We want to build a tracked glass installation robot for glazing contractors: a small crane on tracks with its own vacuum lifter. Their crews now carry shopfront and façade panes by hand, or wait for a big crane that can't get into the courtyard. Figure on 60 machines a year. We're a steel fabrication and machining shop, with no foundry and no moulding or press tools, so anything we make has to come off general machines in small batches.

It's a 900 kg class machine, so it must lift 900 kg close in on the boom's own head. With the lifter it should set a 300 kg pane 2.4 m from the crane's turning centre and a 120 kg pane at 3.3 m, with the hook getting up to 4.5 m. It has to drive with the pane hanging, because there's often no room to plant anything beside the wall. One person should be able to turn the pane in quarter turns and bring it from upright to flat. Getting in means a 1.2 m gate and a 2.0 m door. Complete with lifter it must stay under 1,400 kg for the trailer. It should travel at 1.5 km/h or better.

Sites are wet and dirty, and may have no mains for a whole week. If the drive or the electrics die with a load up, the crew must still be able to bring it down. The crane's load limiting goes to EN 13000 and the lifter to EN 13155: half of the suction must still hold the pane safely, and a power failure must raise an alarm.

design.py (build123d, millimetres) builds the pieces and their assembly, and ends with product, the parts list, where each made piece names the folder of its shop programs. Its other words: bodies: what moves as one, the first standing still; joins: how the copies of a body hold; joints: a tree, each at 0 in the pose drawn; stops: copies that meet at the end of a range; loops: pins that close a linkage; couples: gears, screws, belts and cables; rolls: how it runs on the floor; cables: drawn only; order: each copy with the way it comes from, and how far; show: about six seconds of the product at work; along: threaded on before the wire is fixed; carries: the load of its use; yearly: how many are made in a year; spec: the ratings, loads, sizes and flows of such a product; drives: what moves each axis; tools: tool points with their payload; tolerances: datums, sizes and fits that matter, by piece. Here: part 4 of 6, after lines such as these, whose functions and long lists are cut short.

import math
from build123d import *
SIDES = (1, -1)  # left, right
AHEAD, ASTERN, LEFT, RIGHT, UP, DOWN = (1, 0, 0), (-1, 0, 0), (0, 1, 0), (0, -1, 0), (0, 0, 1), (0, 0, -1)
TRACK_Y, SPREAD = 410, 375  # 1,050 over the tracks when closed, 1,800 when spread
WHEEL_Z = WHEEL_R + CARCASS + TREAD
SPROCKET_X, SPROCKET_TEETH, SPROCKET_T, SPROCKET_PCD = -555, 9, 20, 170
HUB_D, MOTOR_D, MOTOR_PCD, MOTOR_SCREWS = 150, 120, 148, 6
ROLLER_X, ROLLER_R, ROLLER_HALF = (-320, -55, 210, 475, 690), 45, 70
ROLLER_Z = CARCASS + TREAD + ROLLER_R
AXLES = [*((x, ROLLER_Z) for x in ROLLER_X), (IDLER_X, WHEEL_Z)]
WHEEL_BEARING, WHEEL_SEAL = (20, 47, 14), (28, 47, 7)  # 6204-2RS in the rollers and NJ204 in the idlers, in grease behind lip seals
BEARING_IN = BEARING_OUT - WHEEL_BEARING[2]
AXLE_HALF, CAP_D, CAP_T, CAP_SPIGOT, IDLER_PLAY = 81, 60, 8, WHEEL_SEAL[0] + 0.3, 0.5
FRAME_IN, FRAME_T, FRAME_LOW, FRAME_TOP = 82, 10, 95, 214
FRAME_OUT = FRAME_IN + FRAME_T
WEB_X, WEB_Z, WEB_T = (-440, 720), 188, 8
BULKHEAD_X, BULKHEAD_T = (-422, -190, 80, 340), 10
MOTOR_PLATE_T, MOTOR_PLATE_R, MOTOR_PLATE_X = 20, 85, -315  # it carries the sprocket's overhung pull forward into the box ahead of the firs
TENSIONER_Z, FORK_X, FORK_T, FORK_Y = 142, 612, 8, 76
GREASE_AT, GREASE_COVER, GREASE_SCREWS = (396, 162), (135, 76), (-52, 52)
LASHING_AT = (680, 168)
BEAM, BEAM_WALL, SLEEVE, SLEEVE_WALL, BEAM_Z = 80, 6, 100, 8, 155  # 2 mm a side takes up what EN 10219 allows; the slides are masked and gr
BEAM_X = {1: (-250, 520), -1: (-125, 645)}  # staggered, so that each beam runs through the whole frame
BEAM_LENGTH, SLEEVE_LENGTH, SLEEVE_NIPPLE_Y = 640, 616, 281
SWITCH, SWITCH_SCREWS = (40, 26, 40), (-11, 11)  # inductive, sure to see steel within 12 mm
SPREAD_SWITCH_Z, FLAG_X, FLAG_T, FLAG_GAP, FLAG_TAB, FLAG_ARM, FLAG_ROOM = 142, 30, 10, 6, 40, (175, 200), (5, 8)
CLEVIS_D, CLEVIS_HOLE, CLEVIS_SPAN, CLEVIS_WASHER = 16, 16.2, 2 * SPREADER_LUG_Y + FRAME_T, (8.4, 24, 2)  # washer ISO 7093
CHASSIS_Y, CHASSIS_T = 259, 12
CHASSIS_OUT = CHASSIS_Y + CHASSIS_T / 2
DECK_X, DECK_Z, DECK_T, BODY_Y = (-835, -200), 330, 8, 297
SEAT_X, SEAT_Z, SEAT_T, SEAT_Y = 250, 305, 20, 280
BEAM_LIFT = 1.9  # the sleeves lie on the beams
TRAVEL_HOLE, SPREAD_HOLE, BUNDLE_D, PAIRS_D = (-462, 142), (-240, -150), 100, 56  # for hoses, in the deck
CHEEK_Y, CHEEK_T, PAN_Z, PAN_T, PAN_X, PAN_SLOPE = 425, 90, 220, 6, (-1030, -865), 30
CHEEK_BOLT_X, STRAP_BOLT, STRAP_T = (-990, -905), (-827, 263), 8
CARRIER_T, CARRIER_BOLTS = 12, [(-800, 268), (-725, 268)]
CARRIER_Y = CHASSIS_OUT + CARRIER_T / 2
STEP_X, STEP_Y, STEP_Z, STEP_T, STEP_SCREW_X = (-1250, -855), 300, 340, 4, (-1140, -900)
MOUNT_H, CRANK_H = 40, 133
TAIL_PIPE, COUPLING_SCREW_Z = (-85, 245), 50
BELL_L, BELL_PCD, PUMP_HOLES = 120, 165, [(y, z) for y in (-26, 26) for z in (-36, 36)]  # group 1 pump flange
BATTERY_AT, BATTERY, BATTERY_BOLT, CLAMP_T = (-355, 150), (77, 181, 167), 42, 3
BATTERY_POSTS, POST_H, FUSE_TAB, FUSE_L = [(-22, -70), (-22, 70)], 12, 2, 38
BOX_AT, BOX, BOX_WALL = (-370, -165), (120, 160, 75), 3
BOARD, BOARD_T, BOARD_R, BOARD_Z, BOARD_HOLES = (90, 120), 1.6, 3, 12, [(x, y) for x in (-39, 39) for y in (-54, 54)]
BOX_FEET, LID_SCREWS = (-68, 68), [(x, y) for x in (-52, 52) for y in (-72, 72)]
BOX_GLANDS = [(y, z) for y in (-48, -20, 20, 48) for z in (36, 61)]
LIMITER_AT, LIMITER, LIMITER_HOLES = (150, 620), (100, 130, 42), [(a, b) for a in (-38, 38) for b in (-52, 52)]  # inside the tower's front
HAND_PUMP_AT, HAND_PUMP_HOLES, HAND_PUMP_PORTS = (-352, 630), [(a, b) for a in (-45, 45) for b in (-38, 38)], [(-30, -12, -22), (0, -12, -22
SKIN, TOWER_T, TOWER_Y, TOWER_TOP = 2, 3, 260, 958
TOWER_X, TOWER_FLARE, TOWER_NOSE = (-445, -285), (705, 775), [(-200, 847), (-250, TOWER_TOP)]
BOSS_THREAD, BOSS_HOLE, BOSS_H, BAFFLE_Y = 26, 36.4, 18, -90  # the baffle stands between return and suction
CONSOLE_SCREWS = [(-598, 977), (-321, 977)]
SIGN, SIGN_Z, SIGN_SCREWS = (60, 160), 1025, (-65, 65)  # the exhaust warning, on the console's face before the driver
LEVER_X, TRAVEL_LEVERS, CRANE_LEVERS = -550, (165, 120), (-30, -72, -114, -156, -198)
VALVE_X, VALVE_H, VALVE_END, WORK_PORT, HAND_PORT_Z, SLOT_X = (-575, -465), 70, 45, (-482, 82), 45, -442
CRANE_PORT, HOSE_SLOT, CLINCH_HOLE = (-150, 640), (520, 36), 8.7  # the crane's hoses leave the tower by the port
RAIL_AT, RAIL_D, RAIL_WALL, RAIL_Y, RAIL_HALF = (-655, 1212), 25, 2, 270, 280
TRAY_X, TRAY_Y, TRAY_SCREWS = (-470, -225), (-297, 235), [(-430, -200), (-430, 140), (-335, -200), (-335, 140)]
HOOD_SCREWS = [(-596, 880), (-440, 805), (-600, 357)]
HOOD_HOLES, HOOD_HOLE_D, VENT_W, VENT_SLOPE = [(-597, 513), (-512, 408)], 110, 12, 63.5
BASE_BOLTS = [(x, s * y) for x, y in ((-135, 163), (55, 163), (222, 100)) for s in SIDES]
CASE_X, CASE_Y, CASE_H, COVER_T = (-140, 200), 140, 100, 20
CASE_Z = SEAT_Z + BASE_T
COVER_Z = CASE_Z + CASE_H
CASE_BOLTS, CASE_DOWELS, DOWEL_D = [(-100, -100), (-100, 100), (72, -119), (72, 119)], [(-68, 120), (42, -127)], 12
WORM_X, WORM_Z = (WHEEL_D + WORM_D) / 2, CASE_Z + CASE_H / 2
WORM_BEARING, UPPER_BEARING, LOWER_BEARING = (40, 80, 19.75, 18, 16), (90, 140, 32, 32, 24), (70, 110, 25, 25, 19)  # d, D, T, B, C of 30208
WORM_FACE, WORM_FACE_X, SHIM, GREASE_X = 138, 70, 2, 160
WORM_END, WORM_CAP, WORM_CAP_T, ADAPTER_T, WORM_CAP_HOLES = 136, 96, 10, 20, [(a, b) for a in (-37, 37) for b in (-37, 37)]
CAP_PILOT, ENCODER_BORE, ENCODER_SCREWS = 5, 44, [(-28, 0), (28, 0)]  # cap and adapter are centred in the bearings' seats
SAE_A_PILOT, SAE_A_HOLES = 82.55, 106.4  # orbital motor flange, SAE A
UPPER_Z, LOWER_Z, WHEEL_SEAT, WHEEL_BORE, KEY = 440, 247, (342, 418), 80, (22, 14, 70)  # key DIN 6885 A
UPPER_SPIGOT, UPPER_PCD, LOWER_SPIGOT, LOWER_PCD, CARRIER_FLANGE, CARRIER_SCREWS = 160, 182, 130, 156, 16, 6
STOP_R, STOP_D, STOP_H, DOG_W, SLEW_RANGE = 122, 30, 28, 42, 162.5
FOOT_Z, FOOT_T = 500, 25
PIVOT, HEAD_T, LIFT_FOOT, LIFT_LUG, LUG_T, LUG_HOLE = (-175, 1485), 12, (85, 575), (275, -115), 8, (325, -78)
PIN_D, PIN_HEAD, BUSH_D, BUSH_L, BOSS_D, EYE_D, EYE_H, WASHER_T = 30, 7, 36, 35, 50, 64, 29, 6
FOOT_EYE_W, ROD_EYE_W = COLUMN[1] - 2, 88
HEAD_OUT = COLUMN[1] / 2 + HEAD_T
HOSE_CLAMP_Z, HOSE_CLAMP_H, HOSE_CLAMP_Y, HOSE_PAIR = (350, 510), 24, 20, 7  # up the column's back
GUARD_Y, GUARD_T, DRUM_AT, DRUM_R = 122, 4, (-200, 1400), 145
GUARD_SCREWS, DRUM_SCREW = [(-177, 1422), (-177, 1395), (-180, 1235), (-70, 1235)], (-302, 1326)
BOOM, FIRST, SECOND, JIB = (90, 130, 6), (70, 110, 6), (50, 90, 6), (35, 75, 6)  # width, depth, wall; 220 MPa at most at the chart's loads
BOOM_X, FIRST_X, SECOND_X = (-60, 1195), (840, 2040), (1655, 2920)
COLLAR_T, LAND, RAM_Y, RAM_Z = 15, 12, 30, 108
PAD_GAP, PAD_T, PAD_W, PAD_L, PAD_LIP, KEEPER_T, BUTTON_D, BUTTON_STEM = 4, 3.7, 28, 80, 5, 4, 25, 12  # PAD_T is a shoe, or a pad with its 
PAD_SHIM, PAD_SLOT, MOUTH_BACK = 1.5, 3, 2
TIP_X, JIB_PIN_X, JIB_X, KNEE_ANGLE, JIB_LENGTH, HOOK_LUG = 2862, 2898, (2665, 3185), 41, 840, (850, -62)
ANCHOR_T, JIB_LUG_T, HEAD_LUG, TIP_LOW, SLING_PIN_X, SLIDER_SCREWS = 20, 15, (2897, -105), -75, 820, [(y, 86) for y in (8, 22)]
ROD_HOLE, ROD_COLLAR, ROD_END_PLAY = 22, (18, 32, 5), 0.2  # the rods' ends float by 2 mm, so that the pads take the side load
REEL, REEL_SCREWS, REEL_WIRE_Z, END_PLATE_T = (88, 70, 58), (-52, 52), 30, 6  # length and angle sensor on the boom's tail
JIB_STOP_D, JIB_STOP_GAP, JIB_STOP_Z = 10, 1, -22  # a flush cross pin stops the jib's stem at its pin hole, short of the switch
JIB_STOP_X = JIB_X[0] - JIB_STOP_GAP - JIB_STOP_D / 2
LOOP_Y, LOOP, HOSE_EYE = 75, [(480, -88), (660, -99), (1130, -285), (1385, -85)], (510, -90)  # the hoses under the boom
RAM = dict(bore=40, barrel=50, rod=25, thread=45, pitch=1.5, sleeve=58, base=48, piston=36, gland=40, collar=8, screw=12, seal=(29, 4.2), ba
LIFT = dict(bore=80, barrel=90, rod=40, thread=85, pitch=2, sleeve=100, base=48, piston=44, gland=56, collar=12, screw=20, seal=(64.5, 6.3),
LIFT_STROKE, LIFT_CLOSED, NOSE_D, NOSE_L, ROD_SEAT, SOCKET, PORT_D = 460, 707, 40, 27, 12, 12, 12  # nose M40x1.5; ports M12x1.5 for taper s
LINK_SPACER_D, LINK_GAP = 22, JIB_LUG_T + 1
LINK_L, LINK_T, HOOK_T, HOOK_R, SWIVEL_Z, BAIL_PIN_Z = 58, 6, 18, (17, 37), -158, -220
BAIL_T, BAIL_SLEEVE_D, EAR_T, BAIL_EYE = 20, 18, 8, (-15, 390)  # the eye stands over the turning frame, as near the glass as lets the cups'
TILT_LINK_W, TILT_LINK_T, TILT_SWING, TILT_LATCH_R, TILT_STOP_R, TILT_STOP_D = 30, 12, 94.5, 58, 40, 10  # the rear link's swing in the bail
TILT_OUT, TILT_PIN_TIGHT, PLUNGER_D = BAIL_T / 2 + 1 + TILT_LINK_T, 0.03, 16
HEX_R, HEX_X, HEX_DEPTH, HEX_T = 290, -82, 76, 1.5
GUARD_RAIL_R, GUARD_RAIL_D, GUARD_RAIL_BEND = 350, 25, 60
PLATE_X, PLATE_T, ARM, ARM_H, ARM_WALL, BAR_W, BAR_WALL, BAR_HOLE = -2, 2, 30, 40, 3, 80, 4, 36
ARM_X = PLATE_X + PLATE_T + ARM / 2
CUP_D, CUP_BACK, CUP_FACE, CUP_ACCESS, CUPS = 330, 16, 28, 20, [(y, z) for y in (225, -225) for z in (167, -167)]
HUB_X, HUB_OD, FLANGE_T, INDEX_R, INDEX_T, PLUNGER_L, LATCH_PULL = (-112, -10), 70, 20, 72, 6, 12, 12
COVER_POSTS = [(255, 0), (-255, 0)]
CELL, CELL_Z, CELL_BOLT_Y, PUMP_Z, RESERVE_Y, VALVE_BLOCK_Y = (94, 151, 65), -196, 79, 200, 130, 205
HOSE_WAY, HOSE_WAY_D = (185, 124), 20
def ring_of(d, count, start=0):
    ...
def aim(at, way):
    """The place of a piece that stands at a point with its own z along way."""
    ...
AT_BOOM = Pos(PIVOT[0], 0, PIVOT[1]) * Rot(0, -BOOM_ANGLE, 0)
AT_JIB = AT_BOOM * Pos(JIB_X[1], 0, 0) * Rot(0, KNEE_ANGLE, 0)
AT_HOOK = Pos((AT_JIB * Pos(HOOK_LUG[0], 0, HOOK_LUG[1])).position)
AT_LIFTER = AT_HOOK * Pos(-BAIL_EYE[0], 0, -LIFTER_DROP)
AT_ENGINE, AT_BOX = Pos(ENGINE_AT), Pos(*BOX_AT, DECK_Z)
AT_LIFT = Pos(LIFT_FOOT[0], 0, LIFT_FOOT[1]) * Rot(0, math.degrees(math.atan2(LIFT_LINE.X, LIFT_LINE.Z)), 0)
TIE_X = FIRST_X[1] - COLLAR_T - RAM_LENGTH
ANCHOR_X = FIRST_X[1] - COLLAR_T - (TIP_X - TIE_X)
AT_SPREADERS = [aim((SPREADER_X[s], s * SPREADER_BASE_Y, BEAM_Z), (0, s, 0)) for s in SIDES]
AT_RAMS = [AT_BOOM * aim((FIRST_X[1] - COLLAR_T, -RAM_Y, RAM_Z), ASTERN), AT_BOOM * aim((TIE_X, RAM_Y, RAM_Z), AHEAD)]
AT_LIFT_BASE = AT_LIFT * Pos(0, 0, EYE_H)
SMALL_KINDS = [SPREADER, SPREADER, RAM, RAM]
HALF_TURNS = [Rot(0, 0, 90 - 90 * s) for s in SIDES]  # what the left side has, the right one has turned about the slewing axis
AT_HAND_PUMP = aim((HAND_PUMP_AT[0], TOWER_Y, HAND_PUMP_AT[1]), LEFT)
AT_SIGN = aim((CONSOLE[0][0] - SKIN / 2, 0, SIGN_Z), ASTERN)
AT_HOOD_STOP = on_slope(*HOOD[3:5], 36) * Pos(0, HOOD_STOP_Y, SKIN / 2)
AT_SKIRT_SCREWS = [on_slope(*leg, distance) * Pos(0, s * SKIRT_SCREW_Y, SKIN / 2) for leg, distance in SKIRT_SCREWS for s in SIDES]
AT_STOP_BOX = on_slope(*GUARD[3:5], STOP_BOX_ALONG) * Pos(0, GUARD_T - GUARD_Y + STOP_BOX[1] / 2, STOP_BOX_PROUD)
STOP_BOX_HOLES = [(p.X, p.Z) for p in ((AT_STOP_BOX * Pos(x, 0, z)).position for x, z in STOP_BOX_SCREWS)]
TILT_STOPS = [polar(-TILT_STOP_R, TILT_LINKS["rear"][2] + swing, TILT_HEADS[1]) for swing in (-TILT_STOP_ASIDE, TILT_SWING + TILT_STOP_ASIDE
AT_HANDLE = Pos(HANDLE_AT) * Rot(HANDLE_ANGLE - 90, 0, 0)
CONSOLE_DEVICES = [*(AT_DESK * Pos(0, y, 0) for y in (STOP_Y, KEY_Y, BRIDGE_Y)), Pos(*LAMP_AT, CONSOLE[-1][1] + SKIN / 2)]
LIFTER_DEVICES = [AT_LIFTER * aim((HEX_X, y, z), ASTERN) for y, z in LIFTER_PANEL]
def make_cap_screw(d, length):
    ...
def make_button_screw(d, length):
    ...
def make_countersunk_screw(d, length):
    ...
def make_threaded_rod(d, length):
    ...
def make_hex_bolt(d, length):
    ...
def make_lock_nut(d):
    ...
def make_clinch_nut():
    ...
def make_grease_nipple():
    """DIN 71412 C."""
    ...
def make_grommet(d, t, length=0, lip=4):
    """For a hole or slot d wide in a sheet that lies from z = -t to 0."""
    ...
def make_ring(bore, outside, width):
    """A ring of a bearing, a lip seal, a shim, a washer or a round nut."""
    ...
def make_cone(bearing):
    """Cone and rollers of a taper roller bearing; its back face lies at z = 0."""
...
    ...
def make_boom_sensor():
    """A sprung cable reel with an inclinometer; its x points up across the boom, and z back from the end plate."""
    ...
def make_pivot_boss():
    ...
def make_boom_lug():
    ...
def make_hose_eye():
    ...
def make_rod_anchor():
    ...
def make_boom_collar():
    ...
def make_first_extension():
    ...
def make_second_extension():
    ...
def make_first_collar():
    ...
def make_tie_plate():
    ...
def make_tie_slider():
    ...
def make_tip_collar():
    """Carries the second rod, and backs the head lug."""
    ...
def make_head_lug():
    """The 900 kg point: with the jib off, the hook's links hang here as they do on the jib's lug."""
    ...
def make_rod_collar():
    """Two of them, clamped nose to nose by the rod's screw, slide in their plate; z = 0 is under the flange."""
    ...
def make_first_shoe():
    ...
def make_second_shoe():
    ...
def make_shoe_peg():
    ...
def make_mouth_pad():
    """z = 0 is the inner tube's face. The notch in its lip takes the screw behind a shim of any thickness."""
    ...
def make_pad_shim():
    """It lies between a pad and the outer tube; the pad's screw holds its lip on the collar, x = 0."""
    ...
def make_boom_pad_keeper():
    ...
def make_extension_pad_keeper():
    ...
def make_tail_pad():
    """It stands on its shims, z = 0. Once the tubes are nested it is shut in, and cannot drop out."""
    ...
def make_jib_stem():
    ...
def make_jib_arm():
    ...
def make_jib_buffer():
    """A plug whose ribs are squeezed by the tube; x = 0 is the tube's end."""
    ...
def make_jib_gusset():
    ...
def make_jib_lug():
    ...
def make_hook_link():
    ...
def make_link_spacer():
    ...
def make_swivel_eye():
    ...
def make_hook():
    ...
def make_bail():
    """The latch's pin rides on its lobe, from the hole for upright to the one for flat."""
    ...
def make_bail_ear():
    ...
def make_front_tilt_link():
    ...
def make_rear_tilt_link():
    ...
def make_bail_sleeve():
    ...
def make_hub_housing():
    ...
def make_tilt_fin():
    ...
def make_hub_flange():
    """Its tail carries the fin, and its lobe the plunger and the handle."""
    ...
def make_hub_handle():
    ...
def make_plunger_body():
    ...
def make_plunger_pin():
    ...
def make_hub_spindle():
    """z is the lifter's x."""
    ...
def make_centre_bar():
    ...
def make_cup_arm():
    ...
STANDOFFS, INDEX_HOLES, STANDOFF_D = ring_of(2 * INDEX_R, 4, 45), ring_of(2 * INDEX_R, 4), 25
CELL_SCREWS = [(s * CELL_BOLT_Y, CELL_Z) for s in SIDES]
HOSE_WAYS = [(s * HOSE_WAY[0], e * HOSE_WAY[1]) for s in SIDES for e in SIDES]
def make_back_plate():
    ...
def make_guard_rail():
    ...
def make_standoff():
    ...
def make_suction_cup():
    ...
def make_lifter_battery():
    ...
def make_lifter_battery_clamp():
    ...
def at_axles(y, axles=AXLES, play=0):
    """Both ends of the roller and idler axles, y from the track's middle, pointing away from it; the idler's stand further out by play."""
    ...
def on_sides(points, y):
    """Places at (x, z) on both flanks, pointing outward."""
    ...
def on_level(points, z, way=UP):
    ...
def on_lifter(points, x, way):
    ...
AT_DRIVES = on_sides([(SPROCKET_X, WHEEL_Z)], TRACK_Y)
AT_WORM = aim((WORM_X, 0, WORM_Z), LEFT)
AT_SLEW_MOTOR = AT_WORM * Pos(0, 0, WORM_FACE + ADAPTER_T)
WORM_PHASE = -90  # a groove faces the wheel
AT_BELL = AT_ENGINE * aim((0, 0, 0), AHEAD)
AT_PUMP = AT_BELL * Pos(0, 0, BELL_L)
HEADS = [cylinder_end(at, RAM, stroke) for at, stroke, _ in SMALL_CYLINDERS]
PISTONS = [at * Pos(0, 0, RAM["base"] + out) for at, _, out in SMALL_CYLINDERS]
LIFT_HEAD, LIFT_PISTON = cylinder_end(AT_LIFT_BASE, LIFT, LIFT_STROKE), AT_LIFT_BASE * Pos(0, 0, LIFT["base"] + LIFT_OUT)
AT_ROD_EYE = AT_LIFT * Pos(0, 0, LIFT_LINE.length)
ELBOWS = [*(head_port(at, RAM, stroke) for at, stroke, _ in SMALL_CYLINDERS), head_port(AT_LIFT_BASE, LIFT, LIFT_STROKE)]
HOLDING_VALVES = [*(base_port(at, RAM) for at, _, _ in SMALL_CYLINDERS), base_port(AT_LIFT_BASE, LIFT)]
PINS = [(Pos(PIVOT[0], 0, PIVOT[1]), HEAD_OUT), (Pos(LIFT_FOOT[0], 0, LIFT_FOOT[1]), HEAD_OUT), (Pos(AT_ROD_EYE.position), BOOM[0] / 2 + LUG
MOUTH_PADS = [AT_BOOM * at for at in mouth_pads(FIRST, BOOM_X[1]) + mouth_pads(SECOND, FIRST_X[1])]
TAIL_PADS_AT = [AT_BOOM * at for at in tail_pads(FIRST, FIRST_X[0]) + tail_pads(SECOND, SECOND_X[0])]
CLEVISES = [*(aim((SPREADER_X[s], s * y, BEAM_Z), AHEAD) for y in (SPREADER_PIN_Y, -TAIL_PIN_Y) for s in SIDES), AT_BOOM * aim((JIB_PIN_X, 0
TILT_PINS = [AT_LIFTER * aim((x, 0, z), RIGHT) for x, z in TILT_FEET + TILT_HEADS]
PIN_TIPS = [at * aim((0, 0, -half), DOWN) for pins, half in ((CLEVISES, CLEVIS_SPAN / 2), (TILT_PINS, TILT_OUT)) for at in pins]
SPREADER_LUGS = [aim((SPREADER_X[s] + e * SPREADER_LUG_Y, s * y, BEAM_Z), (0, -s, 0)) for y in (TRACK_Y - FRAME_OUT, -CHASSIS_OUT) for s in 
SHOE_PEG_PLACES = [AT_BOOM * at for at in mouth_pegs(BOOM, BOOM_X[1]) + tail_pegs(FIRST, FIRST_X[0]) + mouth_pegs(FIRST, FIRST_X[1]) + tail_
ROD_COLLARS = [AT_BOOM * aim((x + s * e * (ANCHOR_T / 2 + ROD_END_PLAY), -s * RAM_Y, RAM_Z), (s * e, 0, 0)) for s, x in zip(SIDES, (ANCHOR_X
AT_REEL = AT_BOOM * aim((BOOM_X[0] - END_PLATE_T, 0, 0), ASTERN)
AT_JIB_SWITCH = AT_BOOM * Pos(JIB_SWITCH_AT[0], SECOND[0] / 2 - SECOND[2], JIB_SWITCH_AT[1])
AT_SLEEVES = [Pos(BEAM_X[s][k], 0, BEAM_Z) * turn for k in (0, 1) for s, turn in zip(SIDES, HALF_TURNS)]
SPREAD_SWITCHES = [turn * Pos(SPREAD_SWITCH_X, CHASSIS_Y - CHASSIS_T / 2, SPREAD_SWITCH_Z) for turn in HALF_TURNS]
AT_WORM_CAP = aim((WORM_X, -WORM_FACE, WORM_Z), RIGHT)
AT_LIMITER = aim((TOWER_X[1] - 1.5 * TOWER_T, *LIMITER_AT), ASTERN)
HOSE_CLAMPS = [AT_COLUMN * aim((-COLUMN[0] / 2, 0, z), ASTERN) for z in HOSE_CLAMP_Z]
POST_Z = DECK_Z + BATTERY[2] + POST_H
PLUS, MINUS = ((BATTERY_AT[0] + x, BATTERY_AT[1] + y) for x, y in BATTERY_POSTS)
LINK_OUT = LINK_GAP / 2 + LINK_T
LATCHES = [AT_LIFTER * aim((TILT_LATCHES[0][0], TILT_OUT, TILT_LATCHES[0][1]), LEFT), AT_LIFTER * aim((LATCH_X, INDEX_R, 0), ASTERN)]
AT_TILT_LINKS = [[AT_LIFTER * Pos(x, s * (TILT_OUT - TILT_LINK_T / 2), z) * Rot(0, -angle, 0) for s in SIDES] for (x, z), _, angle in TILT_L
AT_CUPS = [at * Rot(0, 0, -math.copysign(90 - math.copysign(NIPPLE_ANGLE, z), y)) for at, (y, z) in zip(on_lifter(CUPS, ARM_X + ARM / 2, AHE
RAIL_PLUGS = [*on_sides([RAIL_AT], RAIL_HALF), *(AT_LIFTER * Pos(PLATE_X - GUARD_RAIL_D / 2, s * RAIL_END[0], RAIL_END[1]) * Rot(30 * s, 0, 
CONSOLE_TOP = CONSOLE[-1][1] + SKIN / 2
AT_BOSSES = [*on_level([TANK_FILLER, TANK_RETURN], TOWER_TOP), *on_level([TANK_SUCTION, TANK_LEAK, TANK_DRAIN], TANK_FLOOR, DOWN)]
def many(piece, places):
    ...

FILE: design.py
if __name__ == "__main__":
    assembly = Compound(children=[
        # Centre frame
        Pos(0, CHASSIS_Y, 0) * make_left_chassis_side(),  # Left chassis side-1
        Pos(0, -CHASSIS_Y, 0) * make_right_chassis_side(),  # Right chassis side-1
        *many(make_beam_sleeve(), AT_SLEEVES),  # Beam sleeve
        *many(make_proximity_switch(), SPREAD_SWITCHES),  # Spread switch
        *many(make_cap_screw(5, 20), [at * aim((x, CHASSIS_T, 0), LEFT) for at in SPREAD_SWITCHES for x in SWITCH_SCREWS]),  # Spread switch screw
        Pos(0, 0, DECK_Z) * make_deck(),  # Deck-1
        Pos(0, 0, SEAT_Z) * make_crane_seat(),  # Crane seat-1
        *many(make_hood_lug(), [Pos(HOOD_SCREWS[2][0], s * (BODY_Y - PAN_T / 2), DECK_Z) for s in SIDES]),  # Hood lug
        Pos(*TRAVEL_HOLE, DECK_Z) * make_grommet(BUNDLE_D, DECK_T),  # Travel hose grommet-1
        Pos(*SPREAD_HOLE, DECK_Z) * make_grommet(PAIRS_D, DECK_T),  # Spread hose grommet-1
        # Track units
        *many(make_track(), [Pos(SPROCKET_X, s * TRACK_Y, WHEEL_Z) for s in SIDES]),  # Rubber track
        *many(make_outer_track_plate(), [Pos(0, s * (TRACK_Y + FRAME_IN + FRAME_T / 2), 0) for s in SIDES]),  # Outer track plate
        Pos(0, TRACK_Y - FRAME_IN - FRAME_T / 2, 0) * make_left_inner_track_plate(),  # Left inner track plate-1
        Pos(0, FRAME_IN + FRAME_T / 2 - TRACK_Y, 0) * make_right_inner_track_plate(),  # Right inner track plate-1
        *many(make_motor_plate(), [Pos(0, s * (TRACK_Y - FRAME_OUT - MOTOR_PLATE_T / 2), 0) for s in SIDES]),  # Motor plate
        *many(make_track_web(), [Pos(0, s * TRACK_Y, WEB_Z) for s in SIDES]),  # Track web
        *many(make_bulkhead(), [Pos(x, s * TRACK_Y, 0) for s in SIDES for x in BULKHEAD_X]),  # Bulkhead
        *many(make_sliding_beam(), [Pos(x, s * (TRACK_Y - FRAME_IN - BEAM_LENGTH / 2), BEAM_Z + BEAM_LIFT) for s in SIDES for x in BEAM_X[s]]),  # Sliding beam
        *many(make_spreader_lug(), SPREADER_LUGS),  # Spreader lug
        *many(make_spread_flag(), [turn * Pos(FLAG_X, 0, 0) for turn in HALF_TURNS]),  # Spread flag
        *many(make_roller(), [aim((x, s * TRACK_Y, ROLLER_Z), LEFT) for s in SIDES for x in ROLLER_X]),  # Roller
        *many(make_idler_hub(), on_sides([AXLES[-1]], TRACK_Y)),  # Idler hub
        *many(make_idler_wheel(), on_sides([AXLES[-1]], TRACK_Y)),  # Idler wheel
        *many(make_axle(), on_sides(AXLES, TRACK_Y)),  # Axle
        *many(make_ring(WHEEL_BEARING[0], 28.6, WHEEL_BEARING[2]), at_axles(BEARING_IN, AXLES[:-1])),  # Wheel bearing inner ring
        *many(make_ring(28.7, *WHEEL_BEARING[1:]), at_axles(BEARING_IN, AXLES[:-1])),  # Wheel bearing outer ring
        *many(make_ring(WHEEL_BEARING[0], 28.6, WHEEL_BEARING[2]), at_axles(BEARING_IN, AXLES[-1:])),  # Idler bearing inner ring
        *many(make_ring(28.7, *WHEEL_BEARING[1:]), at_axles(BEARING_IN, AXLES[-1:])),  # Idler bearing outer ring
        *many(make_ring(*WHEEL_SEAL), at_axles(ROLLER_HALF - WHEEL_SEAL[2])),  # Wheel seal
        *many(make_axle_cap(), at_axles(FRAME_OUT, AXLES[:-1])),  # Axle cap
        *many(make_idler_cap(), at_axles(FRAME_OUT, AXLES[-1:], IDLER_PLAY)),  # Idler cap
        *many(make_hex_bolt(12, 40), at_axles(FRAME_OUT + CAP_T, play=IDLER_PLAY)),  # Axle bolt
        *many(make_fork_arm(), [Pos(0, s * TRACK_Y + e * FORK_Y, 0) for s in SIDES for e in SIDES]),  # Fork arm
        *many(make_fork_back(), [Pos(FORK_X, s * TRACK_Y, 0) for s in SIDES]),  # Fork back
        *many(make_tensioner(), [aim((FORK_X - TENSIONER_L, s * TRACK_Y, TENSIONER_Z), AHEAD) for s in SIDES]),  # Track tensioner
        *many(make_hex_bolt(16, 35), [aim((x, s * TRACK_Y, TENSIONER_Z), way) for s in SIDES for x, way in ((FORK_X + 15, AHEAD), (BULKHEAD_X[-1] - BULKHEAD_T / 2, ASTERN))]),  # Tensioner bolt
        *many(make_grease_cover(), [Pos(GREASE_AT[0], s * (TRACK_Y + FRAME_OUT + TOWER_T / 2), GREASE_AT[1]) for s in SIDES]),  # Grease cover
        *many(make_button_screw(6, 12), on_sides([(GREASE_AT[0] + x, GREASE_AT[1]) for x in GREASE_SCREWS], TRACK_Y + FRAME_OUT + TOWER_T)),  # Grease cover screw
        *many(make_lashing_ring(), on_sides([LASHING_AT], TRACK_Y + FRAME_OUT)),  # Lashing ring
        *many(make_travel_motor(), AT_DRIVES),  # Travel motor
        *many(make_travel_hub(), AT_DRIVES),  # Travel hub
        *many(make_sprocket(), AT_DRIVES),  # Sprocket
        *many(make_cap_screw(8, 30), [at * Pos(x, y, SPROCKET_T / 2) for at in AT_DRIVES for x, y in ring_of(SPROCKET_PCD, SPROCKET_TEETH)]),  # Sprocket screw
        *many(make_cap_screw(10, 45), [at * aim((x, y, -FRAME_OUT - MOTOR_PLATE_T), DOWN) for at in AT_DRIVES for x, y in ring_of(MOTOR_PCD, MOTOR_SCREWS)]),  # Travel motor screw
        # The four small cylinders: left and right spread, first and second extension
        *many(make_spreader_base(), AT_SPREADERS),  # Spreader base
        *many(make_cylinder_base(), AT_RAMS),  # Cylinder base
        *many(make_spreader_barrel(), [at * Pos(0, 0, seam_z(RAM)) for at in AT_SPREADERS]),  # Spreader barrel
        *many(make_telescope_barrel(), [at * Pos(0, 0, seam_z(RAM)) for at in AT_RAMS]),  # Telescope barrel
        *many(make_cylinder_head_sleeve(), HEADS),  # Cylinder head sleeve
        *many(make_spreader_gland(), HEADS[:2]),  # Spreader gland
        *many(make_cylinder_gland(), HEADS[2:]),  # Cylinder gland
        *many(make_o_ring(36, 2.5), [at * Pos(0, 0, static_seal_z(RAM)) for at in HEADS]),  # Gland seal
        *many(make_rod_seal(RAM), HEADS),  # Rod seal
        *many(make_wiper(RAM), [at * Pos(0, 0, gland_top(c)) for at, c in zip(HEADS, SMALL_KINDS)]),  # Wiper
        *many(make_rod_guide(RAM), [at * Pos(0, 0, z) for at, c in zip(HEADS, SMALL_KINDS) for z in c["bands"]]),  # Rod guide ring
        *many(make_ring(NOSE_D, 58, 9), [at * Pos(0, 0, RAM["collar"] + COLLAR_T) for at in HEADS[2:]]),  # Nose nut
        *many(make_piston(), PISTONS),  # Piston

        *many(make_piston_seal(RAM), [at * Pos(0, 0, RAM["piston"] / 2) for at in PISTONS]),  # Piston seal
        *many(make_piston_guide(RAM), [at * Pos(0, 0, z) for at in PISTONS for z in piston_bands(RAM)]),  # Piston guide ring
        *many(make_o_ring(24, 3), [at * Pos(0, 0, RAM["piston"] - ROD_SEAT / 2) for at in PISTONS]),  # Piston socket seal
        *many(make_cap_screw(12, 30), [at * aim((0, 0, RAM["screw"] + 1), DOWN) for at in PISTONS]),  # Piston screw
        *many(make_spreader_rod(), [at * Pos(0, 0, RAM["piston"] - ROD_SEAT) for at in PISTONS[:2]]),  # Spreader rod
        *many(make_telescope_rod(), [at * Pos(0, 0, RAM["piston"] - ROD_SEAT) for at in PISTONS[2:]]),  # Telescope rod
        *many(make_clevis_pin(), [at * Pos(0, 0, CLEVIS_SPAN / 2) for at in CLEVISES]),  # Clevis pin
        *many(make_ring(*CLEVIS_WASHER), PIN_TIPS),  # Clevis washer
        *many(make_hex_bolt(8, 12), [at * Pos(0, 0, CLEVIS_WASHER[2]) for at in PIN_TIPS]),  # Clevis bolt
        *many(make_elbow(), ELBOWS),  # Port elbow
        *many(make_holding_valve(), HOLDING_VALVES[:-1]),  # Holding valve
        # Counterweights and step
        Pos() * make_carrier_pan(),  # Carrier pan-1
        *many(make_carrier_web(), [Pos(0, s * CARRIER_Y, 0) for s in SIDES]),  # Carrier web
        *many(make_carrier_strap(), [Pos(0, s * (CHEEK_Y + STRAP_T / 2), 0) for s in SIDES]),  # Carrier strap
        *many(make_hex_bolt(16, 45), on_sides(CARRIER_BOLTS, CHASSIS_OUT + CARRIER_T)),  # Carrier bolt
        *many(make_lock_nut(16), [at * Rot(180, 0, 0) for at in on_sides(CARRIER_BOLTS, CHASSIS_OUT - CHASSIS_T)]),  # Carrier nut
        *many(make_counterweight(), [Pos(0, s * (CHEEK_Y - CHEEK_T / 2), 0) for s in SIDES]),  # Counterweight
        *many(make_hex_bolt(16, 30), on_level([(x, s * (CHEEK_Y - CHEEK_T / 2)) for s in SIDES for x in CHEEK_BOLT_X], PAN_Z - PAN_T, DOWN) + on_sides([STRAP_BOLT], CHEEK_Y + STRAP_T)),  # Counterweight bolt
        Pos(0, 0, STEP_Z) * make_step(),  # Step-1
        *many(make_button_screw(6, 16), on_level([(x, s * CARRIER_Y) for s in SIDES for x in STEP_SCREW_X], STEP_Z + STEP_T)),  # Step screw
        # Power unit and electrics
        *many(make_engine_mount(), on_level(MOUNTS, DECK_Z)),  # Engine mount
        *many(make_lock_nut(10), on_level(MOUNTS, DECK_Z - DECK_T, DOWN) + on_level(MOUNTS, DECK_Z + MOUNT_H + 18)),  # Mount nut
        AT_ENGINE * make_engine_block(),  # Engine block-1
        AT_ENGINE * make_engine_shroud(),  # Engine fan cover-1
        AT_ENGINE * make_engine_tank(),  # Engine fuel tank-1
        AT_ENGINE * make_engine_air_box(),  # Engine air cleaner-1
        AT_BELL * make_coupling(),  # Coupling-1
        AT_BELL * aim((27.5, 0, COUPLING_SCREW_Z), AHEAD) * make_threaded_rod(6, 12),  # Coupling set screw-1
        AT_BELL * make_bell_housing(),  # Bell housing-1
        *many(make_cap_screw(10, 30), [AT_BELL * Pos(x, y, 12) for x, y in ring_of(BELL_PCD, 4, 45)]),  # Bell screw
        AT_PUMP * make_pump(),  # Gear pump-1
        *many(make_cap_screw(6, 25), [AT_PUMP * Pos(z, y, 14) for y, z in PUMP_HOLES]),  # Pump screw
        Pos(*BATTERY_AT, DECK_Z) * make_battery(),  # Starter battery-1
        Pos(*PLUS, POST_Z) * make_battery_fuse(),  # Battery fuse-1
        *many(make_cap_screw(5, 10), [Pos(*PLUS, POST_Z + FUSE_TAB), Pos(*MINUS, POST_Z)]),  # Terminal screw
        Pos(*BATTERY_AT, DECK_Z + BATTERY[2]) * make_battery_clamp(),  # Battery clamp-1
        *many(make_threaded_rod(6, 200), on_level(BATTERY_BOLTS, DECK_Z + BATTERY[2] + CLAMP_T + 11)),  # Battery rod
        *many(make_lock_nut(6), on_level(BATTERY_BOLTS, DECK_Z + BATTERY[2] + CLAMP_T) + on_level(BATTERY_BOLTS, DECK_Z - DECK_T, DOWN)),  # Battery nut
        AT_BOX * make_control_box(),  # Control box-1
        *many(make_button_screw(6, 12), on_level(BOX_SCREWS, DECK_Z + 4)),  # Box screw
        *many(make_cable_gland(), [AT_BOX * aim((-BOX[0] / 2, y, z), ASTERN) for y, z in BOX_GLANDS]),  # Cable gland
        *many(make_ring(16, 22, 5), [AT_BOX * aim((BOX_WALL - BOX[0] / 2, y, z), AHEAD) for y, z in BOX_GLANDS]),  # Gland nut
        AT_BOX * Pos(0, 0, BOARD_Z) * make_relay_board(),  # Relay board-1
        *many(make_cap_screw(3, 8), [AT_BOX * Pos(x, y, BOARD_Z + BOARD_T) for x, y in BOARD_HOLES]),  # Board screw
        AT_BOX * Pos(0, 0, BOX[2]) * make_control_box_lid(),  # Control box lid-1
        *many(make_cap_screw(4, 16), [AT_BOX * Pos(x, y, BOX[2] + 6) for x, y in LID_SCREWS]),  # Lid screw
        # Tank tower, console and hood
        Pos() * make_left_tower_side(),  # Left tower side-1
        Pos() * make_right_tower_side(),  # Right tower side-1
        Pos() * make_tower_front(),  # Tower front-1
        Pos() * make_tank_floor(),  # Tank floor-1
        Pos(0, BAFFLE_Y, 0) * make_tank_baffle(),  # Tank baffle-1
        Pos() * make_tower_top(),  # Tower top-1
        *many(make_clinch_nut(), [at * Rot(180, 0, 0) for at in on_sides(TOWER_NUTS, TOWER_IN)]),  # Clinch nut
        aim((TOWER_X[1] - TOWER_T / 2, *CRANE_PORT), AHEAD) * make_grommet(BUNDLE_D, TOWER_T),  # Crane hose grommet-1
        Pos(SLOT_X, 0, TOWER_TOP) * make_grommet(HOSE_SLOT[1], TOWER_T, HOSE_SLOT[0]),  # Hose slot grommet-1
        *many(make_tank_boss(), AT_BOSSES),  # Tank boss
        AT_BOSSES[0] * Pos(0, 0, BOSS_H) * tank_fitting(46, 40, pipe=120),  # Filler breather-1
        AT_BOSSES[1] * Pos(0, 0, BOSS_H) * make_return_filter(),  # Return filter-1
        AT_BOSSES[2] * Pos(0, 0, BOSS_H) * tank_fitting(44, 60, [STRAINER_TAIL], 50),  # Suction strainer-1
        AT_BOSSES[3] * Pos(0, 0, BOSS_H) * tank_fitting(44, 40, LEAK_INLETS),  # Leak oil fitting-1
        AT_BOSSES[4] * Pos(0, 0, BOSS_H) * make_drain_plug(),  # Drain plug-1
        AT_LIMITER * make_load_limiter(),  # Load limiter-1
        *many(make_button_screw(6, 12), [AT_LIMITER * aim((x, y, -TOWER_T), DOWN) for x, y in LIMITER_HOLES]),  # Limiter screw
        AT_HAND_PUMP * make_hand_pump(),  # Hand pump-1
        *many(make_cap_screw(8, 30), [AT_HAND_PUMP * Pos(x, y, 12) for x, y in HAND_PUMP_HOLES]),  # Hand pump screw
        *many(make_lock_nut(8), [AT_HAND_PUMP * aim((x, y, -TOWER_T), DOWN) for x, y in HAND_PUMP_HOLES]),  # Hand pump nut
        *many(make_hex_bolt(8, 12), on_level(TOWER_BOLTS, DECK_Z + TOWER_T)),  # Tower bolt
        Pos(0, 0, TOWER_TOP) * make_valve_bank(TRAVEL_LEVERS),  # Travel valve bank-1
        Pos(0, 0, TOWER_TOP) * make_valve_bank(CRANE_LEVERS, sensed=True),  # Crane valve bank-1
        *many(make_hex_bolt(8, 16), on_level(valve_screws(TRAVEL_LEVERS) + valve_screws(CRANE_LEVERS), TOWER_TOP - TOWER_T, DOWN)),  # Valve bolt
        *many(make_lever(38), on_level([(LEVER_X, y) for y in TRAVEL_LEVERS], TOWER_TOP + VALVE_H + 30)),  # Travel lever
        *many(make_lever(24), on_level([(LEVER_X, y) for y in CRANE_LEVERS], TOWER_TOP + VALVE_H + 30)),  # Crane lever
        Pos() * make_console_cover(),  # Console cover-1
        *many(make_console_side(), [Pos(0, s * (BODY_Y + SKIN / 2), 0) for s in SIDES]),  # Console side
        *many(make_rail_bracket(), [Pos(0, s * RAIL_Y, 0) for s in SIDES]),  # Rail bracket
        aim((RAIL_AT[0], 0, RAIL_AT[1]), LEFT) * make_hand_rail(),  # Hand rail-1
        Pos(0, 0, CONSOLE_TOP) * make_console_tray(),  # Console tray-1
        *many(make_button_screw(6, 12), on_level(TRAY_SCREWS, CONSOLE_TOP + SKIN)),  # Tray screw
        *many(make_lock_nut(6), on_level(TRAY_SCREWS, CONSOLE_TOP - SKIN, DOWN)),  # Tray nut
        AT_SIGN * make_exhaust_plate(),  # Exhaust plate-1
        *many(make_button_screw(6, 12), [AT_SIGN * Pos(0, y, SKIN) for y in SIGN_SCREWS]),  # Exhaust plate screw
        *many(make_lock_nut(6), [AT_SIGN * aim((0, y, -SKIN), DOWN) for y in SIGN_SCREWS]),  # Exhaust plate nut
        *many(make_stop_button(), [CONSOLE_DEVICES[0], AT_HOOD_STOP, AT_STOP_BOX * Pos(STOP_BOX_BUTTON)]),  # Emergency stop button
        CONSOLE_DEVICES[1] * make_key_switch(),  # Key switch-1
        CONSOLE_DEVICES[2] * make_key_switch(),  # Bridging switch-1
        CONSOLE_DEVICES[3] * make_signal_lamp(),  # Signal lamp-1
        *many(make_ring(22, 30, 6), [at * aim((0, 0, -t), DOWN) for devices, t in ((CONSOLE_DEVICES + [AT_HOOD_STOP], SKIN), (LIFTER_DEVICES, HEX_T)) for at in devices]),  # Panel nut
        Pos() * make_hood_lid(),  # Hood lid-1
        Pos(0, BODY_Y + SKIN / 2, 0) * make_left_hood_side(),  # Left hood side-1
        Pos(0, -BODY_Y - SKIN / 2, 0) * make_right_hood_side(),  # Right hood side-1
        *many(make_grommet(HOOD_HOLE_D, SKIN), on_sides(HOOD_HOLES, BODY_Y + SKIN)),  # Hood grommet
        *many(make_button_screw(6, 10), on_sides(CONSOLE_SCREWS, BODY_Y + SKIN)),  # Console screw
        *many(make_button_screw(6, 10), on_sides(HOOD_SCREWS, BODY_Y + SKIN)),  # Hood screw
        *many(make_button_screw(6, 12), AT_SKIRT_SCREWS),  # Skirt screw
        *many(make_lock_nut(6), [at * aim((0, 0, -SKIN), DOWN) for at in AT_SKIRT_SCREWS]),  # Skirt nut
        # Slewing gear
        Pos(0, 0, SEAT_Z) * make_base_plate(),  # Base plate-1
        *many(make_hex_bolt(16, 45), on_level(BASE_BOLTS, CASE_Z)),  # Base bolt
        Pos(0, 0, CASE_Z) * make_gear_case(),  # Gear case-1
        Pos(0, 0, COVER_Z) * make_gear_cover(),  # Gear cover-1
        *many(make_dowel(DOWEL_D, 32), on_level(CASE_DOWELS, CASE_Z - 14) + on_level(CASE_DOWELS, COVER_Z - 18)),  # Case dowel
        *many(make_hex_bolt(16, 140), on_level(CASE_BOLTS, COVER_Z + COVER_T)),  # Case bolt
        Pos(0, 0, COVER_Z + COVER_T) * make_upper_bearing_carrier(),  # Upper bearing carrier-1
        Pos(0, 0, SEAT_Z) * make_lower_bearing_carrier(),  # Lower bearing carrier-1
        *many(make_cap_screw(8, 30), on_level(ring_of(UPPER_PCD, CARRIER_SCREWS, 30), COVER_Z + COVER_T + CARRIER_FLANGE) + on_level(ring_of(LOWER_PCD, CARRIER_SCREWS), SEAT_Z - CARRIER_FLANGE, DOWN)),  # Carrier screw
        aim((0, 0, UPPER_TOP), DOWN) * make_cup(UPPER_BEARING),  # Upper bearing cup-1
        aim((0, 0, UPPER_TOP), DOWN) * make_cone(UPPER_BEARING),  # Upper bearing cone-1
        Pos(0, 0, LOWER_Z) * make_cup(LOWER_BEARING),  # Lower bearing cup-1
        Pos(0, 0, LOWER_Z) * make_cone(LOWER_BEARING),  # Lower bearing cone-1
        Pos(0, 0, UPPER_TOP + 2) * make_ring(110, UPPER_BEARING[1], 10),  # Upper lip seal-1
        Pos(0, 0, LOWER_Z - SEAL_W) * make_ring(80, LOWER_BEARING[1], 10),  # Lower lip seal-1
        Pos() * make_spindle(),  # Spindle-1
        aim((KEY_FLOOR, 0, KEY_Z), AHEAD) * make_key(*KEY),  # Wheel key-1
        Pos(0, 0, WORM_Z) * make_worm_wheel(),  # Worm wheel-1
        Pos(0, 0, LOWER_TOP) * make_spindle_spacer(),  # Spindle spacer-1
        Pos(0, 0, WHEEL_SEAT[0] - SHIM) * make_ring(70.2, 90, SHIM),  # Spindle shim-1
        Pos(0, 0, LOWER_Z - SEAL_W) * make_spindle_end_plate(),  # Spindle end plate-1
        aim((0, 0, LOWER_Z - SEAL_W), DOWN) * make_hex_bolt(20, 45),  # Spindle bolt-1
        AT_WORM * Rot(0, 0, WORM_PHASE) * make_worm(),  # Worm-1
        *many(make_cone(WORM_BEARING), [aim((WORM_X, s * WORM_SHOULDER, WORM_Z), (0, s, 0)) for s in SIDES]),  # Worm bearing cone
        *many(make_cup(WORM_BEARING), [aim((WORM_X, s * WORM_SHOULDER, WORM_Z), (0, s, 0)) for s in SIDES]),  # Worm bearing cup
        *many(make_ring(63, 79.8, SHIM), on_sides([(WORM_X, WORM_Z)], WORM_FACE - CAP_PILOT - SHIM)),  # Worm shim
        aim((WORM_X, -WORM_END, WORM_Z), RIGHT) * make_hex_bolt(8, 12),  # Encoder magnet-1
        AT_WORM_CAP * make_worm_cap(),  # Worm cap-1
        AT_WORM_CAP * Pos(0, 0, WORM_CAP_T) * make_slew_encoder(),  # Slew encoder-1
        *many(make_cap_screw(4, 12), [AT_WORM_CAP * Pos(x, y, WORM_CAP_T + 4) for x, y in ENCODER_SCREWS]),  # Encoder screw
        AT_WORM * Pos(0, 0, WORM_FACE) * make_motor_adapter(),  # Motor adapter-1
        *many(make_cap_screw(8, 20), on_sides([(WORM_X + x, WORM_Z + z) for x, z in WORM_CAP_HOLES], WORM_FACE + WORM_CAP_T)),  # Worm cap screw
        AT_SLEW_MOTOR * make_slew_motor(),  # Slew motor-1
        AT_SLEW_MOTOR * Rot(0, 0, WORM_PHASE) * make_slew_motor_shaft(),  # Slew motor shaft-1
        *many(make_cap_screw(12, 30), [AT_SLEW_MOTOR * Pos(0, s * SAE_A_HOLES / 2, 14) for s in SIDES]),  # Slew motor screw
        Pos(-STOP_R, 0, COVER_Z + COVER_T) * make_slew_stop(),  # Slew stop-1
        Pos(-STOP_R, 0, COVER_Z + COVER_T + STOP_H) * make_cap_screw(16, 45),  # Slew stop screw-1
        # Column
        Pos(0, 0, FOOT_Z) * make_column_foot(),  # Column foot-1
        Pos(STOP_R, 0, FOOT_Z) * make_slew_dog(),  # Slew dog-1
        AT_COLUMN * make_column(),  # Column-1
        AT_COLUMN * Pos(0, 0, COLUMN_LENGTH) * make_column_cap(),  # Column cap-1
        *many(make_hose_clamp(), HOSE_CLAMPS),  # Hose clamp
        *many(make_cap_screw(6, 30), [at * Pos(0, s * HOSE_CLAMP_Y, HOSE_CLAMP_H) for at in HOSE_CLAMPS for s in SIDES]),  # Hose clamp screw
        *many(make_foot_lug(), [Pos(0, s * (HEAD_OUT - HEAD_T / 2), 0) for s in SIDES]),  # Foot lug
        *many(make_head_plate(), [Pos(0, s * (HEAD_OUT - HEAD_T / 2), 0) for s in SIDES]),  # Head plate
        *many(make_guard_side(), [Pos(0, s * (GUARD_Y - GUARD_T / 2), 0) for s in SIDES]),  # Guard side
        Pos(DRUM_AT[0], 0, DRUM_AT[1]) * make_guard_drum(),  # Guard drum-1
        *many(make_button_screw(6, 16), on_sides([DRUM_SCREW], GUARD_Y)),  # Drum screw
        *many(make_lock_nut(6), [at * Rot(180, 0, 0) for at in on_sides([DRUM_SCREW], GUARD_Y - GUARD_T)]),  # Drum nut
        *many(make_guard_spacer(), on_sides(GUARD_SCREWS, HEAD_OUT)),  # Guard spacer
        *many(make_cap_screw(8, 70), on_sides(GUARD_SCREWS, GUARD_Y)),  # Guard screw
        AT_STOP_BOX * make_stop_box(),  # Stop box-1
        *many(make_button_screw(5, 12), [aim((x, -GUARD_Y, z), RIGHT) for x, z in STOP_BOX_HOLES]),  # Stop box screw
        *many(make_long_pin(), [at * aim((0, -y, 0), RIGHT) for at, y in PINS[:2]]),  # Long pin
        *many(make_short_pin(), [at * aim((0, -y, 0), RIGHT) for at, y in PINS[2:]]),  # Short pin
        *many(make_pin_washer(), [*(at * aim((0, y, 0), LEFT) for at, y in PINS), *on_lifter([(0, 0)], HUB_X[0] - 0.3, ASTERN)]),  # Pin washer
        *many(make_hex_bolt(12, 25), [*(at * aim((0, y + WASHER_T, 0), LEFT) for at, y in PINS), *on_lifter([(0, 0)], HUB_X[0] - 0.3 - WASHER_T, ASTERN)]),  # Pin bolt
        *many(make_grease_nipple(), [*(at * aim((0, -y - PIN_HEAD, 0), RIGHT) for at, y in PINS), Pos(GREASE_X, 0, COVER_Z + COVER_T), *(at * Pos(0, SLEEVE_NIPPLE_Y, SLEEVE / 2) for at in AT_SLEEVES)]),  # Grease nipple
        *many(make_bush(), [*(at * aim((0, s * (w / 2 - BUSH_L), 0), (0, s, 0)) for (at, _), w in zip(PINS, (FOOT_EYE_W, FOOT_EYE_W, ROD_EYE_W)) for s in SIDES), *on_lifter([(0, 0)], HUB_X[0], AHEAD), *on_lifter([(0, 0)], HUB_X[1], ASTERN)]),  # Bush
        # Lift cylinder
        AT_LIFT * make_foot_eye(),  # Foot eye-1
        AT_LIFT_BASE * make_lift_cylinder_base(),  # Lift cylinder base-1
        AT_LIFT_BASE * Pos(0, 0, seam_z(LIFT)) * make_lift_barrel(),  # Lift barrel-1
        LIFT_HEAD * make_lift_head_sleeve(),  # Lift head sleeve-1
        LIFT_HEAD * make_lift_gland(),  # Lift gland-1
        LIFT_HEAD * Pos(0, 0, static_seal_z(LIFT)) * make_o_ring(76, 2.5),  # Lift gland seal-1
        LIFT_HEAD * make_rod_seal(LIFT),  # Lift rod seal-1
        LIFT_HEAD * Pos(0, 0, gland_top(LIFT)) * make_wiper(LIFT),  # Lift wiper-1
        *many(make_rod_guide(LIFT), [LIFT_HEAD * Pos(0, 0, z) for z in LIFT["bands"]]),  # Lift rod guide ring
        LIFT_PISTON * make_lift_piston(),  # Lift piston-1
        LIFT_PISTON * Pos(0, 0, LIFT["piston"] / 2) * make_piston_seal(LIFT),  # Lift piston seal-1
        *many(make_piston_guide(LIFT), [LIFT_PISTON * Pos(0, 0, z) for z in piston_bands(LIFT)]),  # Lift piston guide ring
        LIFT_PISTON * Pos(0, 0, LIFT["piston"] - ROD_SEAT / 2) * make_o_ring(39, 3),  # Lift piston socket seal-1
        LIFT_PISTON * aim((0, 0, LIFT["screw"] + 1), DOWN) * make_cap_screw(20, 40),  # Lift piston screw-1
        LIFT_PISTON * Pos(0, 0, LIFT["piston"] - ROD_SEAT) * make_lift_rod(),  # Lift rod-1
        AT_ROD_EYE * Rot(180, 0, 0) * make_rod_eye(),  # Rod eye-1
        HOLDING_VALVES[-1] * make_holding_valve(),  # Lift holding valve-1
        # Boom
        AT_BOOM * make_boom(),  # Boom-1
        AT_BOOM * Pos(BOOM_X[0], 0, 0) * make_boom_end_plate(),  # Boom end plate-1
        AT_REEL * make_boom_sensor(),  # Boom sensor-1
        *many(make_button_screw(6, 12), [AT_REEL * Pos(x, 0, 5) for x in REEL_SCREWS]),  # Boom sensor screw
        AT_BOOM * aim((0, -FOOT_EYE_W / 2, 0), LEFT) * make_pivot_boss(),  # Pivot boss-1
        *many(make_boom_lug(), [AT_BOOM * Pos(0, s * (BOOM[0] + LUG_T) / 2, 0) for s in SIDES]),  # Boom lug
        AT_BOOM * Pos(HOSE_EYE[0], 0, 0) * make_hose_eye(),  # Hose eye-1
        AT_BOOM * Pos(ANCHOR_X, 0, 0) * make_rod_anchor(),  # Rod anchor-1
        AT_BOOM * Pos(BOOM_X[1], 0, 0) * make_boom_collar(),  # Boom collar-1
        AT_BOOM * Pos(FIRST_X[0], 0, 0) * make_first_extension(),  # First extension-1
        AT_BOOM * Pos(FIRST_X[1], 0, 0) * make_first_collar(),  # First collar-1
        AT_BOOM * Pos(SECOND_X[0], 0, 0) * make_second_extension(),  # Second extension-1
        AT_BOOM * Pos(TIP_X, 0, 0) * make_tip_collar(),  # Tip collar-1
        AT_BOOM * make_head_lug(),  # Head lug-1
        AT_JIB_SWITCH * make_proximity_switch(),  # Jib switch-1
        *many(make_countersunk_screw(5, 12), [AT_JIB_SWITCH * aim((x, SECOND[2], 0), LEFT) for x in SWITCH_SCREWS]),  # Jib switch screw
        AT_BOOM * aim((JIB_STOP_X, -SECOND[0] / 2, JIB_STOP_Z), LEFT) * make_dowel(JIB_STOP_D, SECOND[0]),  # Jib stop pin-1
        *many(make_first_shoe(), [AT_BOOM * at for at in shoe_places(FIRST, FIRST_X[0], BOOM_X[1])]),  # First shoe
        *many(make_second_shoe(), [AT_BOOM * at for at in shoe_places(SECOND, SECOND_X[0], FIRST_X[1])]),  # Second shoe
        *many(make_shoe_peg(), SHOE_PEG_PLACES),  # Shoe peg
        *many(make_ring(13, 24, PAD_SHIM), TAIL_PADS_AT),  # Tail shim
        *many(make_tail_pad(), [at * Pos(0, 0, PAD_SHIM) for at in TAIL_PADS_AT]),  # Tail pad
        *many(make_pad_shim(), MOUTH_PADS),  # Pad shim
        *many(make_mouth_pad(), [at * Pos(PAD_SHIM, 0, 0) for at in MOUTH_PADS]),  # Mouth pad
        AT_BOOM * Pos(BOOM_X[1] + PAD_SHIM + PAD_LIP, 0, 0) * make_boom_pad_keeper(),  # Boom pad keeper-1
        AT_BOOM * Pos(FIRST_X[1] + PAD_SHIM + PAD_LIP, 0, 0) * make_extension_pad_keeper(),  # Extension pad keeper-1
        *many(make_cap_screw(5, 20), [at * aim((PAD_SHIM + PAD_LIP + KEEPER_T * (k % 3 > 0), 0, PAD_SCREW_Z), AHEAD) for k, at in enumerate(MOUTH_PADS)]),  # Pad screw
        AT_BOOM * Pos(TIE_X, 0, 0) * make_tie_plate(),  # Tie plate-1
        AT_BOOM * Pos(TIE_X - COLLAR_T, 0, 0) * make_tie_slider(),  # Tie slider-1

        *many(make_cap_screw(5, 20), [AT_BOOM * aim((TIE_X - COLLAR_T - 10, y, z), ASTERN) for y, z in SLIDER_SCREWS]),  # Slider screw
        *many(make_cap_screw(12, 30), [at * aim((0, 0, -COLLAR_T), DOWN) for at in AT_RAMS]),  # Cylinder base screw
        *many(make_rod_collar(), ROD_COLLARS),  # Rod collar
        *many(make_cap_screw(12, 50), [at * Pos(0, 0, ROD_COLLAR[2]) for at in ROD_COLLARS[1::2]]),  # Rod screw
        # Fly jib and hook
        AT_BOOM * Pos(JIB_X[1], 0, 0) * make_jib_stem(),  # Jib stem-1
        AT_JIB * make_jib_arm(),  # Jib arm-1
        AT_BOOM * Pos(JIB_X[1], 0, 0) * make_jib_gusset(),  # Jib gusset-1
        AT_JIB * make_jib_lug(),  # Jib lug-1
        AT_JIB * Pos(JIB_LENGTH, 0, 0) * make_jib_buffer(),  # Jib buffer-1
        AT_JIB * Pos(SLING_PIN_X, 0, JIB[1] / 2 - JIB[2]) * make_dowel(DOWEL_D, 32),  # Sling pin-1
        *many(make_hex_bolt(16, 50), [AT_HOOK * aim((0, -LINK_OUT, z), RIGHT) for z in (0, -LINK_L)]),  # Link bolt
        *many(make_lock_nut(16), [AT_HOOK * aim((0, LINK_OUT, z), LEFT) for z in (0, -LINK_L)]),  # Link nut
        *many(make_hook_link(), [AT_HOOK * Pos(0, s * (LINK_OUT - LINK_T / 2), 0) for s in SIDES]),  # Hook link
        *many(make_link_spacer(), [AT_HOOK * aim((0, -LINK_GAP / 2, z), LEFT) for z in (0, -LINK_L)]),  # Link spacer
        AT_HOOK * make_swivel_eye(),  # Swivel eye-1
        AT_HOOK * make_hook(),  # Hook-1
        # Vacuum lifter
        AT_LIFTER * make_bail(),  # Bail-1
        *many(make_bail_ear(), [AT_LIFTER * Pos(0, s * (BAIL_T + EAR_T) / 2, 0) for s in SIDES]),  # Bail ear
        AT_HOOK * aim((0, -BAIL_T / 2, BAIL_PIN_Z), LEFT) * make_bail_sleeve(),  # Bail sleeve-1
        AT_HOOK * aim((0, -BAIL_T / 2 - EAR_T, BAIL_PIN_Z), RIGHT) * make_cap_screw(12, 55),  # Bail screw-1
        AT_HOOK * aim((0, BAIL_T / 2 + EAR_T, BAIL_PIN_Z), LEFT) * make_lock_nut(12),  # Bail nut-1
        AT_LIFTER * aim((HUB_X[0], 0, 0), AHEAD) * make_hub_housing(),  # Hub housing-1
        AT_LIFTER * make_hub_flange(),  # Hub flange-1
        AT_LIFTER * make_tilt_fin(),  # Tilt fin-1
        AT_LIFTER * AT_HANDLE * make_hub_handle(),  # Hub handle-1
        *many(make_front_tilt_link(), AT_TILT_LINKS[0]),  # Front tilt link
        *many(make_rear_tilt_link(), AT_TILT_LINKS[1]),  # Rear tilt link
        *many(make_tilt_pin(), [at * Pos(0, 0, TILT_OUT) for at in TILT_PINS]),  # Tilt pin
        *many(make_dowel(TILT_STOP_D, 45), [AT_LIFTER * aim((x, -22.5, z), LEFT) for x, z in TILT_STOPS]),  # Tilt stop pin
        *many(make_plunger_body(), LATCHES),  # Index plunger body
        *many(make_plunger_pin(), LATCHES),  # Index plunger pin
        AT_LIFTER * aim((0, 0, 0), AHEAD) * make_hub_spindle(),  # Hub spindle-1
        AT_LIFTER * Pos(ARM_X, 0, 0) * make_centre_bar(),  # Centre bar-1
        *many(make_cup_arm(), [AT_LIFTER * Pos(ARM_X, 0, z) for _, z in CUPS[:2]]),  # Cup arm
        AT_LIFTER * Pos(PLATE_X, 0, 0) * make_back_plate(),  # Back plate-1
        AT_LIFTER * Pos(PLATE_X - GUARD_RAIL_D / 2, 0, 0) * make_guard_rail(),  # Guard rail-1
        *many(make_grommet(HOSE_WAY_D, PLATE_T, lip=1), on_lifter(HOSE_WAYS, PLATE_X + PLATE_T, AHEAD)),  # Lifter grommet
        *many(make_rail_plug(), RAIL_PLUGS),  # Rail plug
        *many(make_suction_cup(), AT_CUPS),  # Suction cup
        *many(make_cap_screw(12, 20), on_lifter(CUPS, ARM_X + ARM / 2 - ARM_WALL, ASTERN)),  # Cup screw
        *many(make_standoff(), on_lifter(STANDOFFS + COVER_POSTS, PLATE_X, ASTERN)),  # Standoff
        *many(make_lifter_battery(), on_lifter([(0, CELL_Z)], PLATE_X, ASTERN)),  # Lifter battery
        *many(make_lifter_battery_clamp(), [at * Rot(0, 0, 90) for at in on_lifter([(0, CELL_Z)], PLATE_X - CELL[2], ASTERN)]),  # Lifter battery clamp
        *many(make_hex_bolt(6, 80), on_lifter(CELL_SCREWS, PLATE_X - CELL[2] - CLAMP_T, ASTERN)),  # Lifter battery bolt
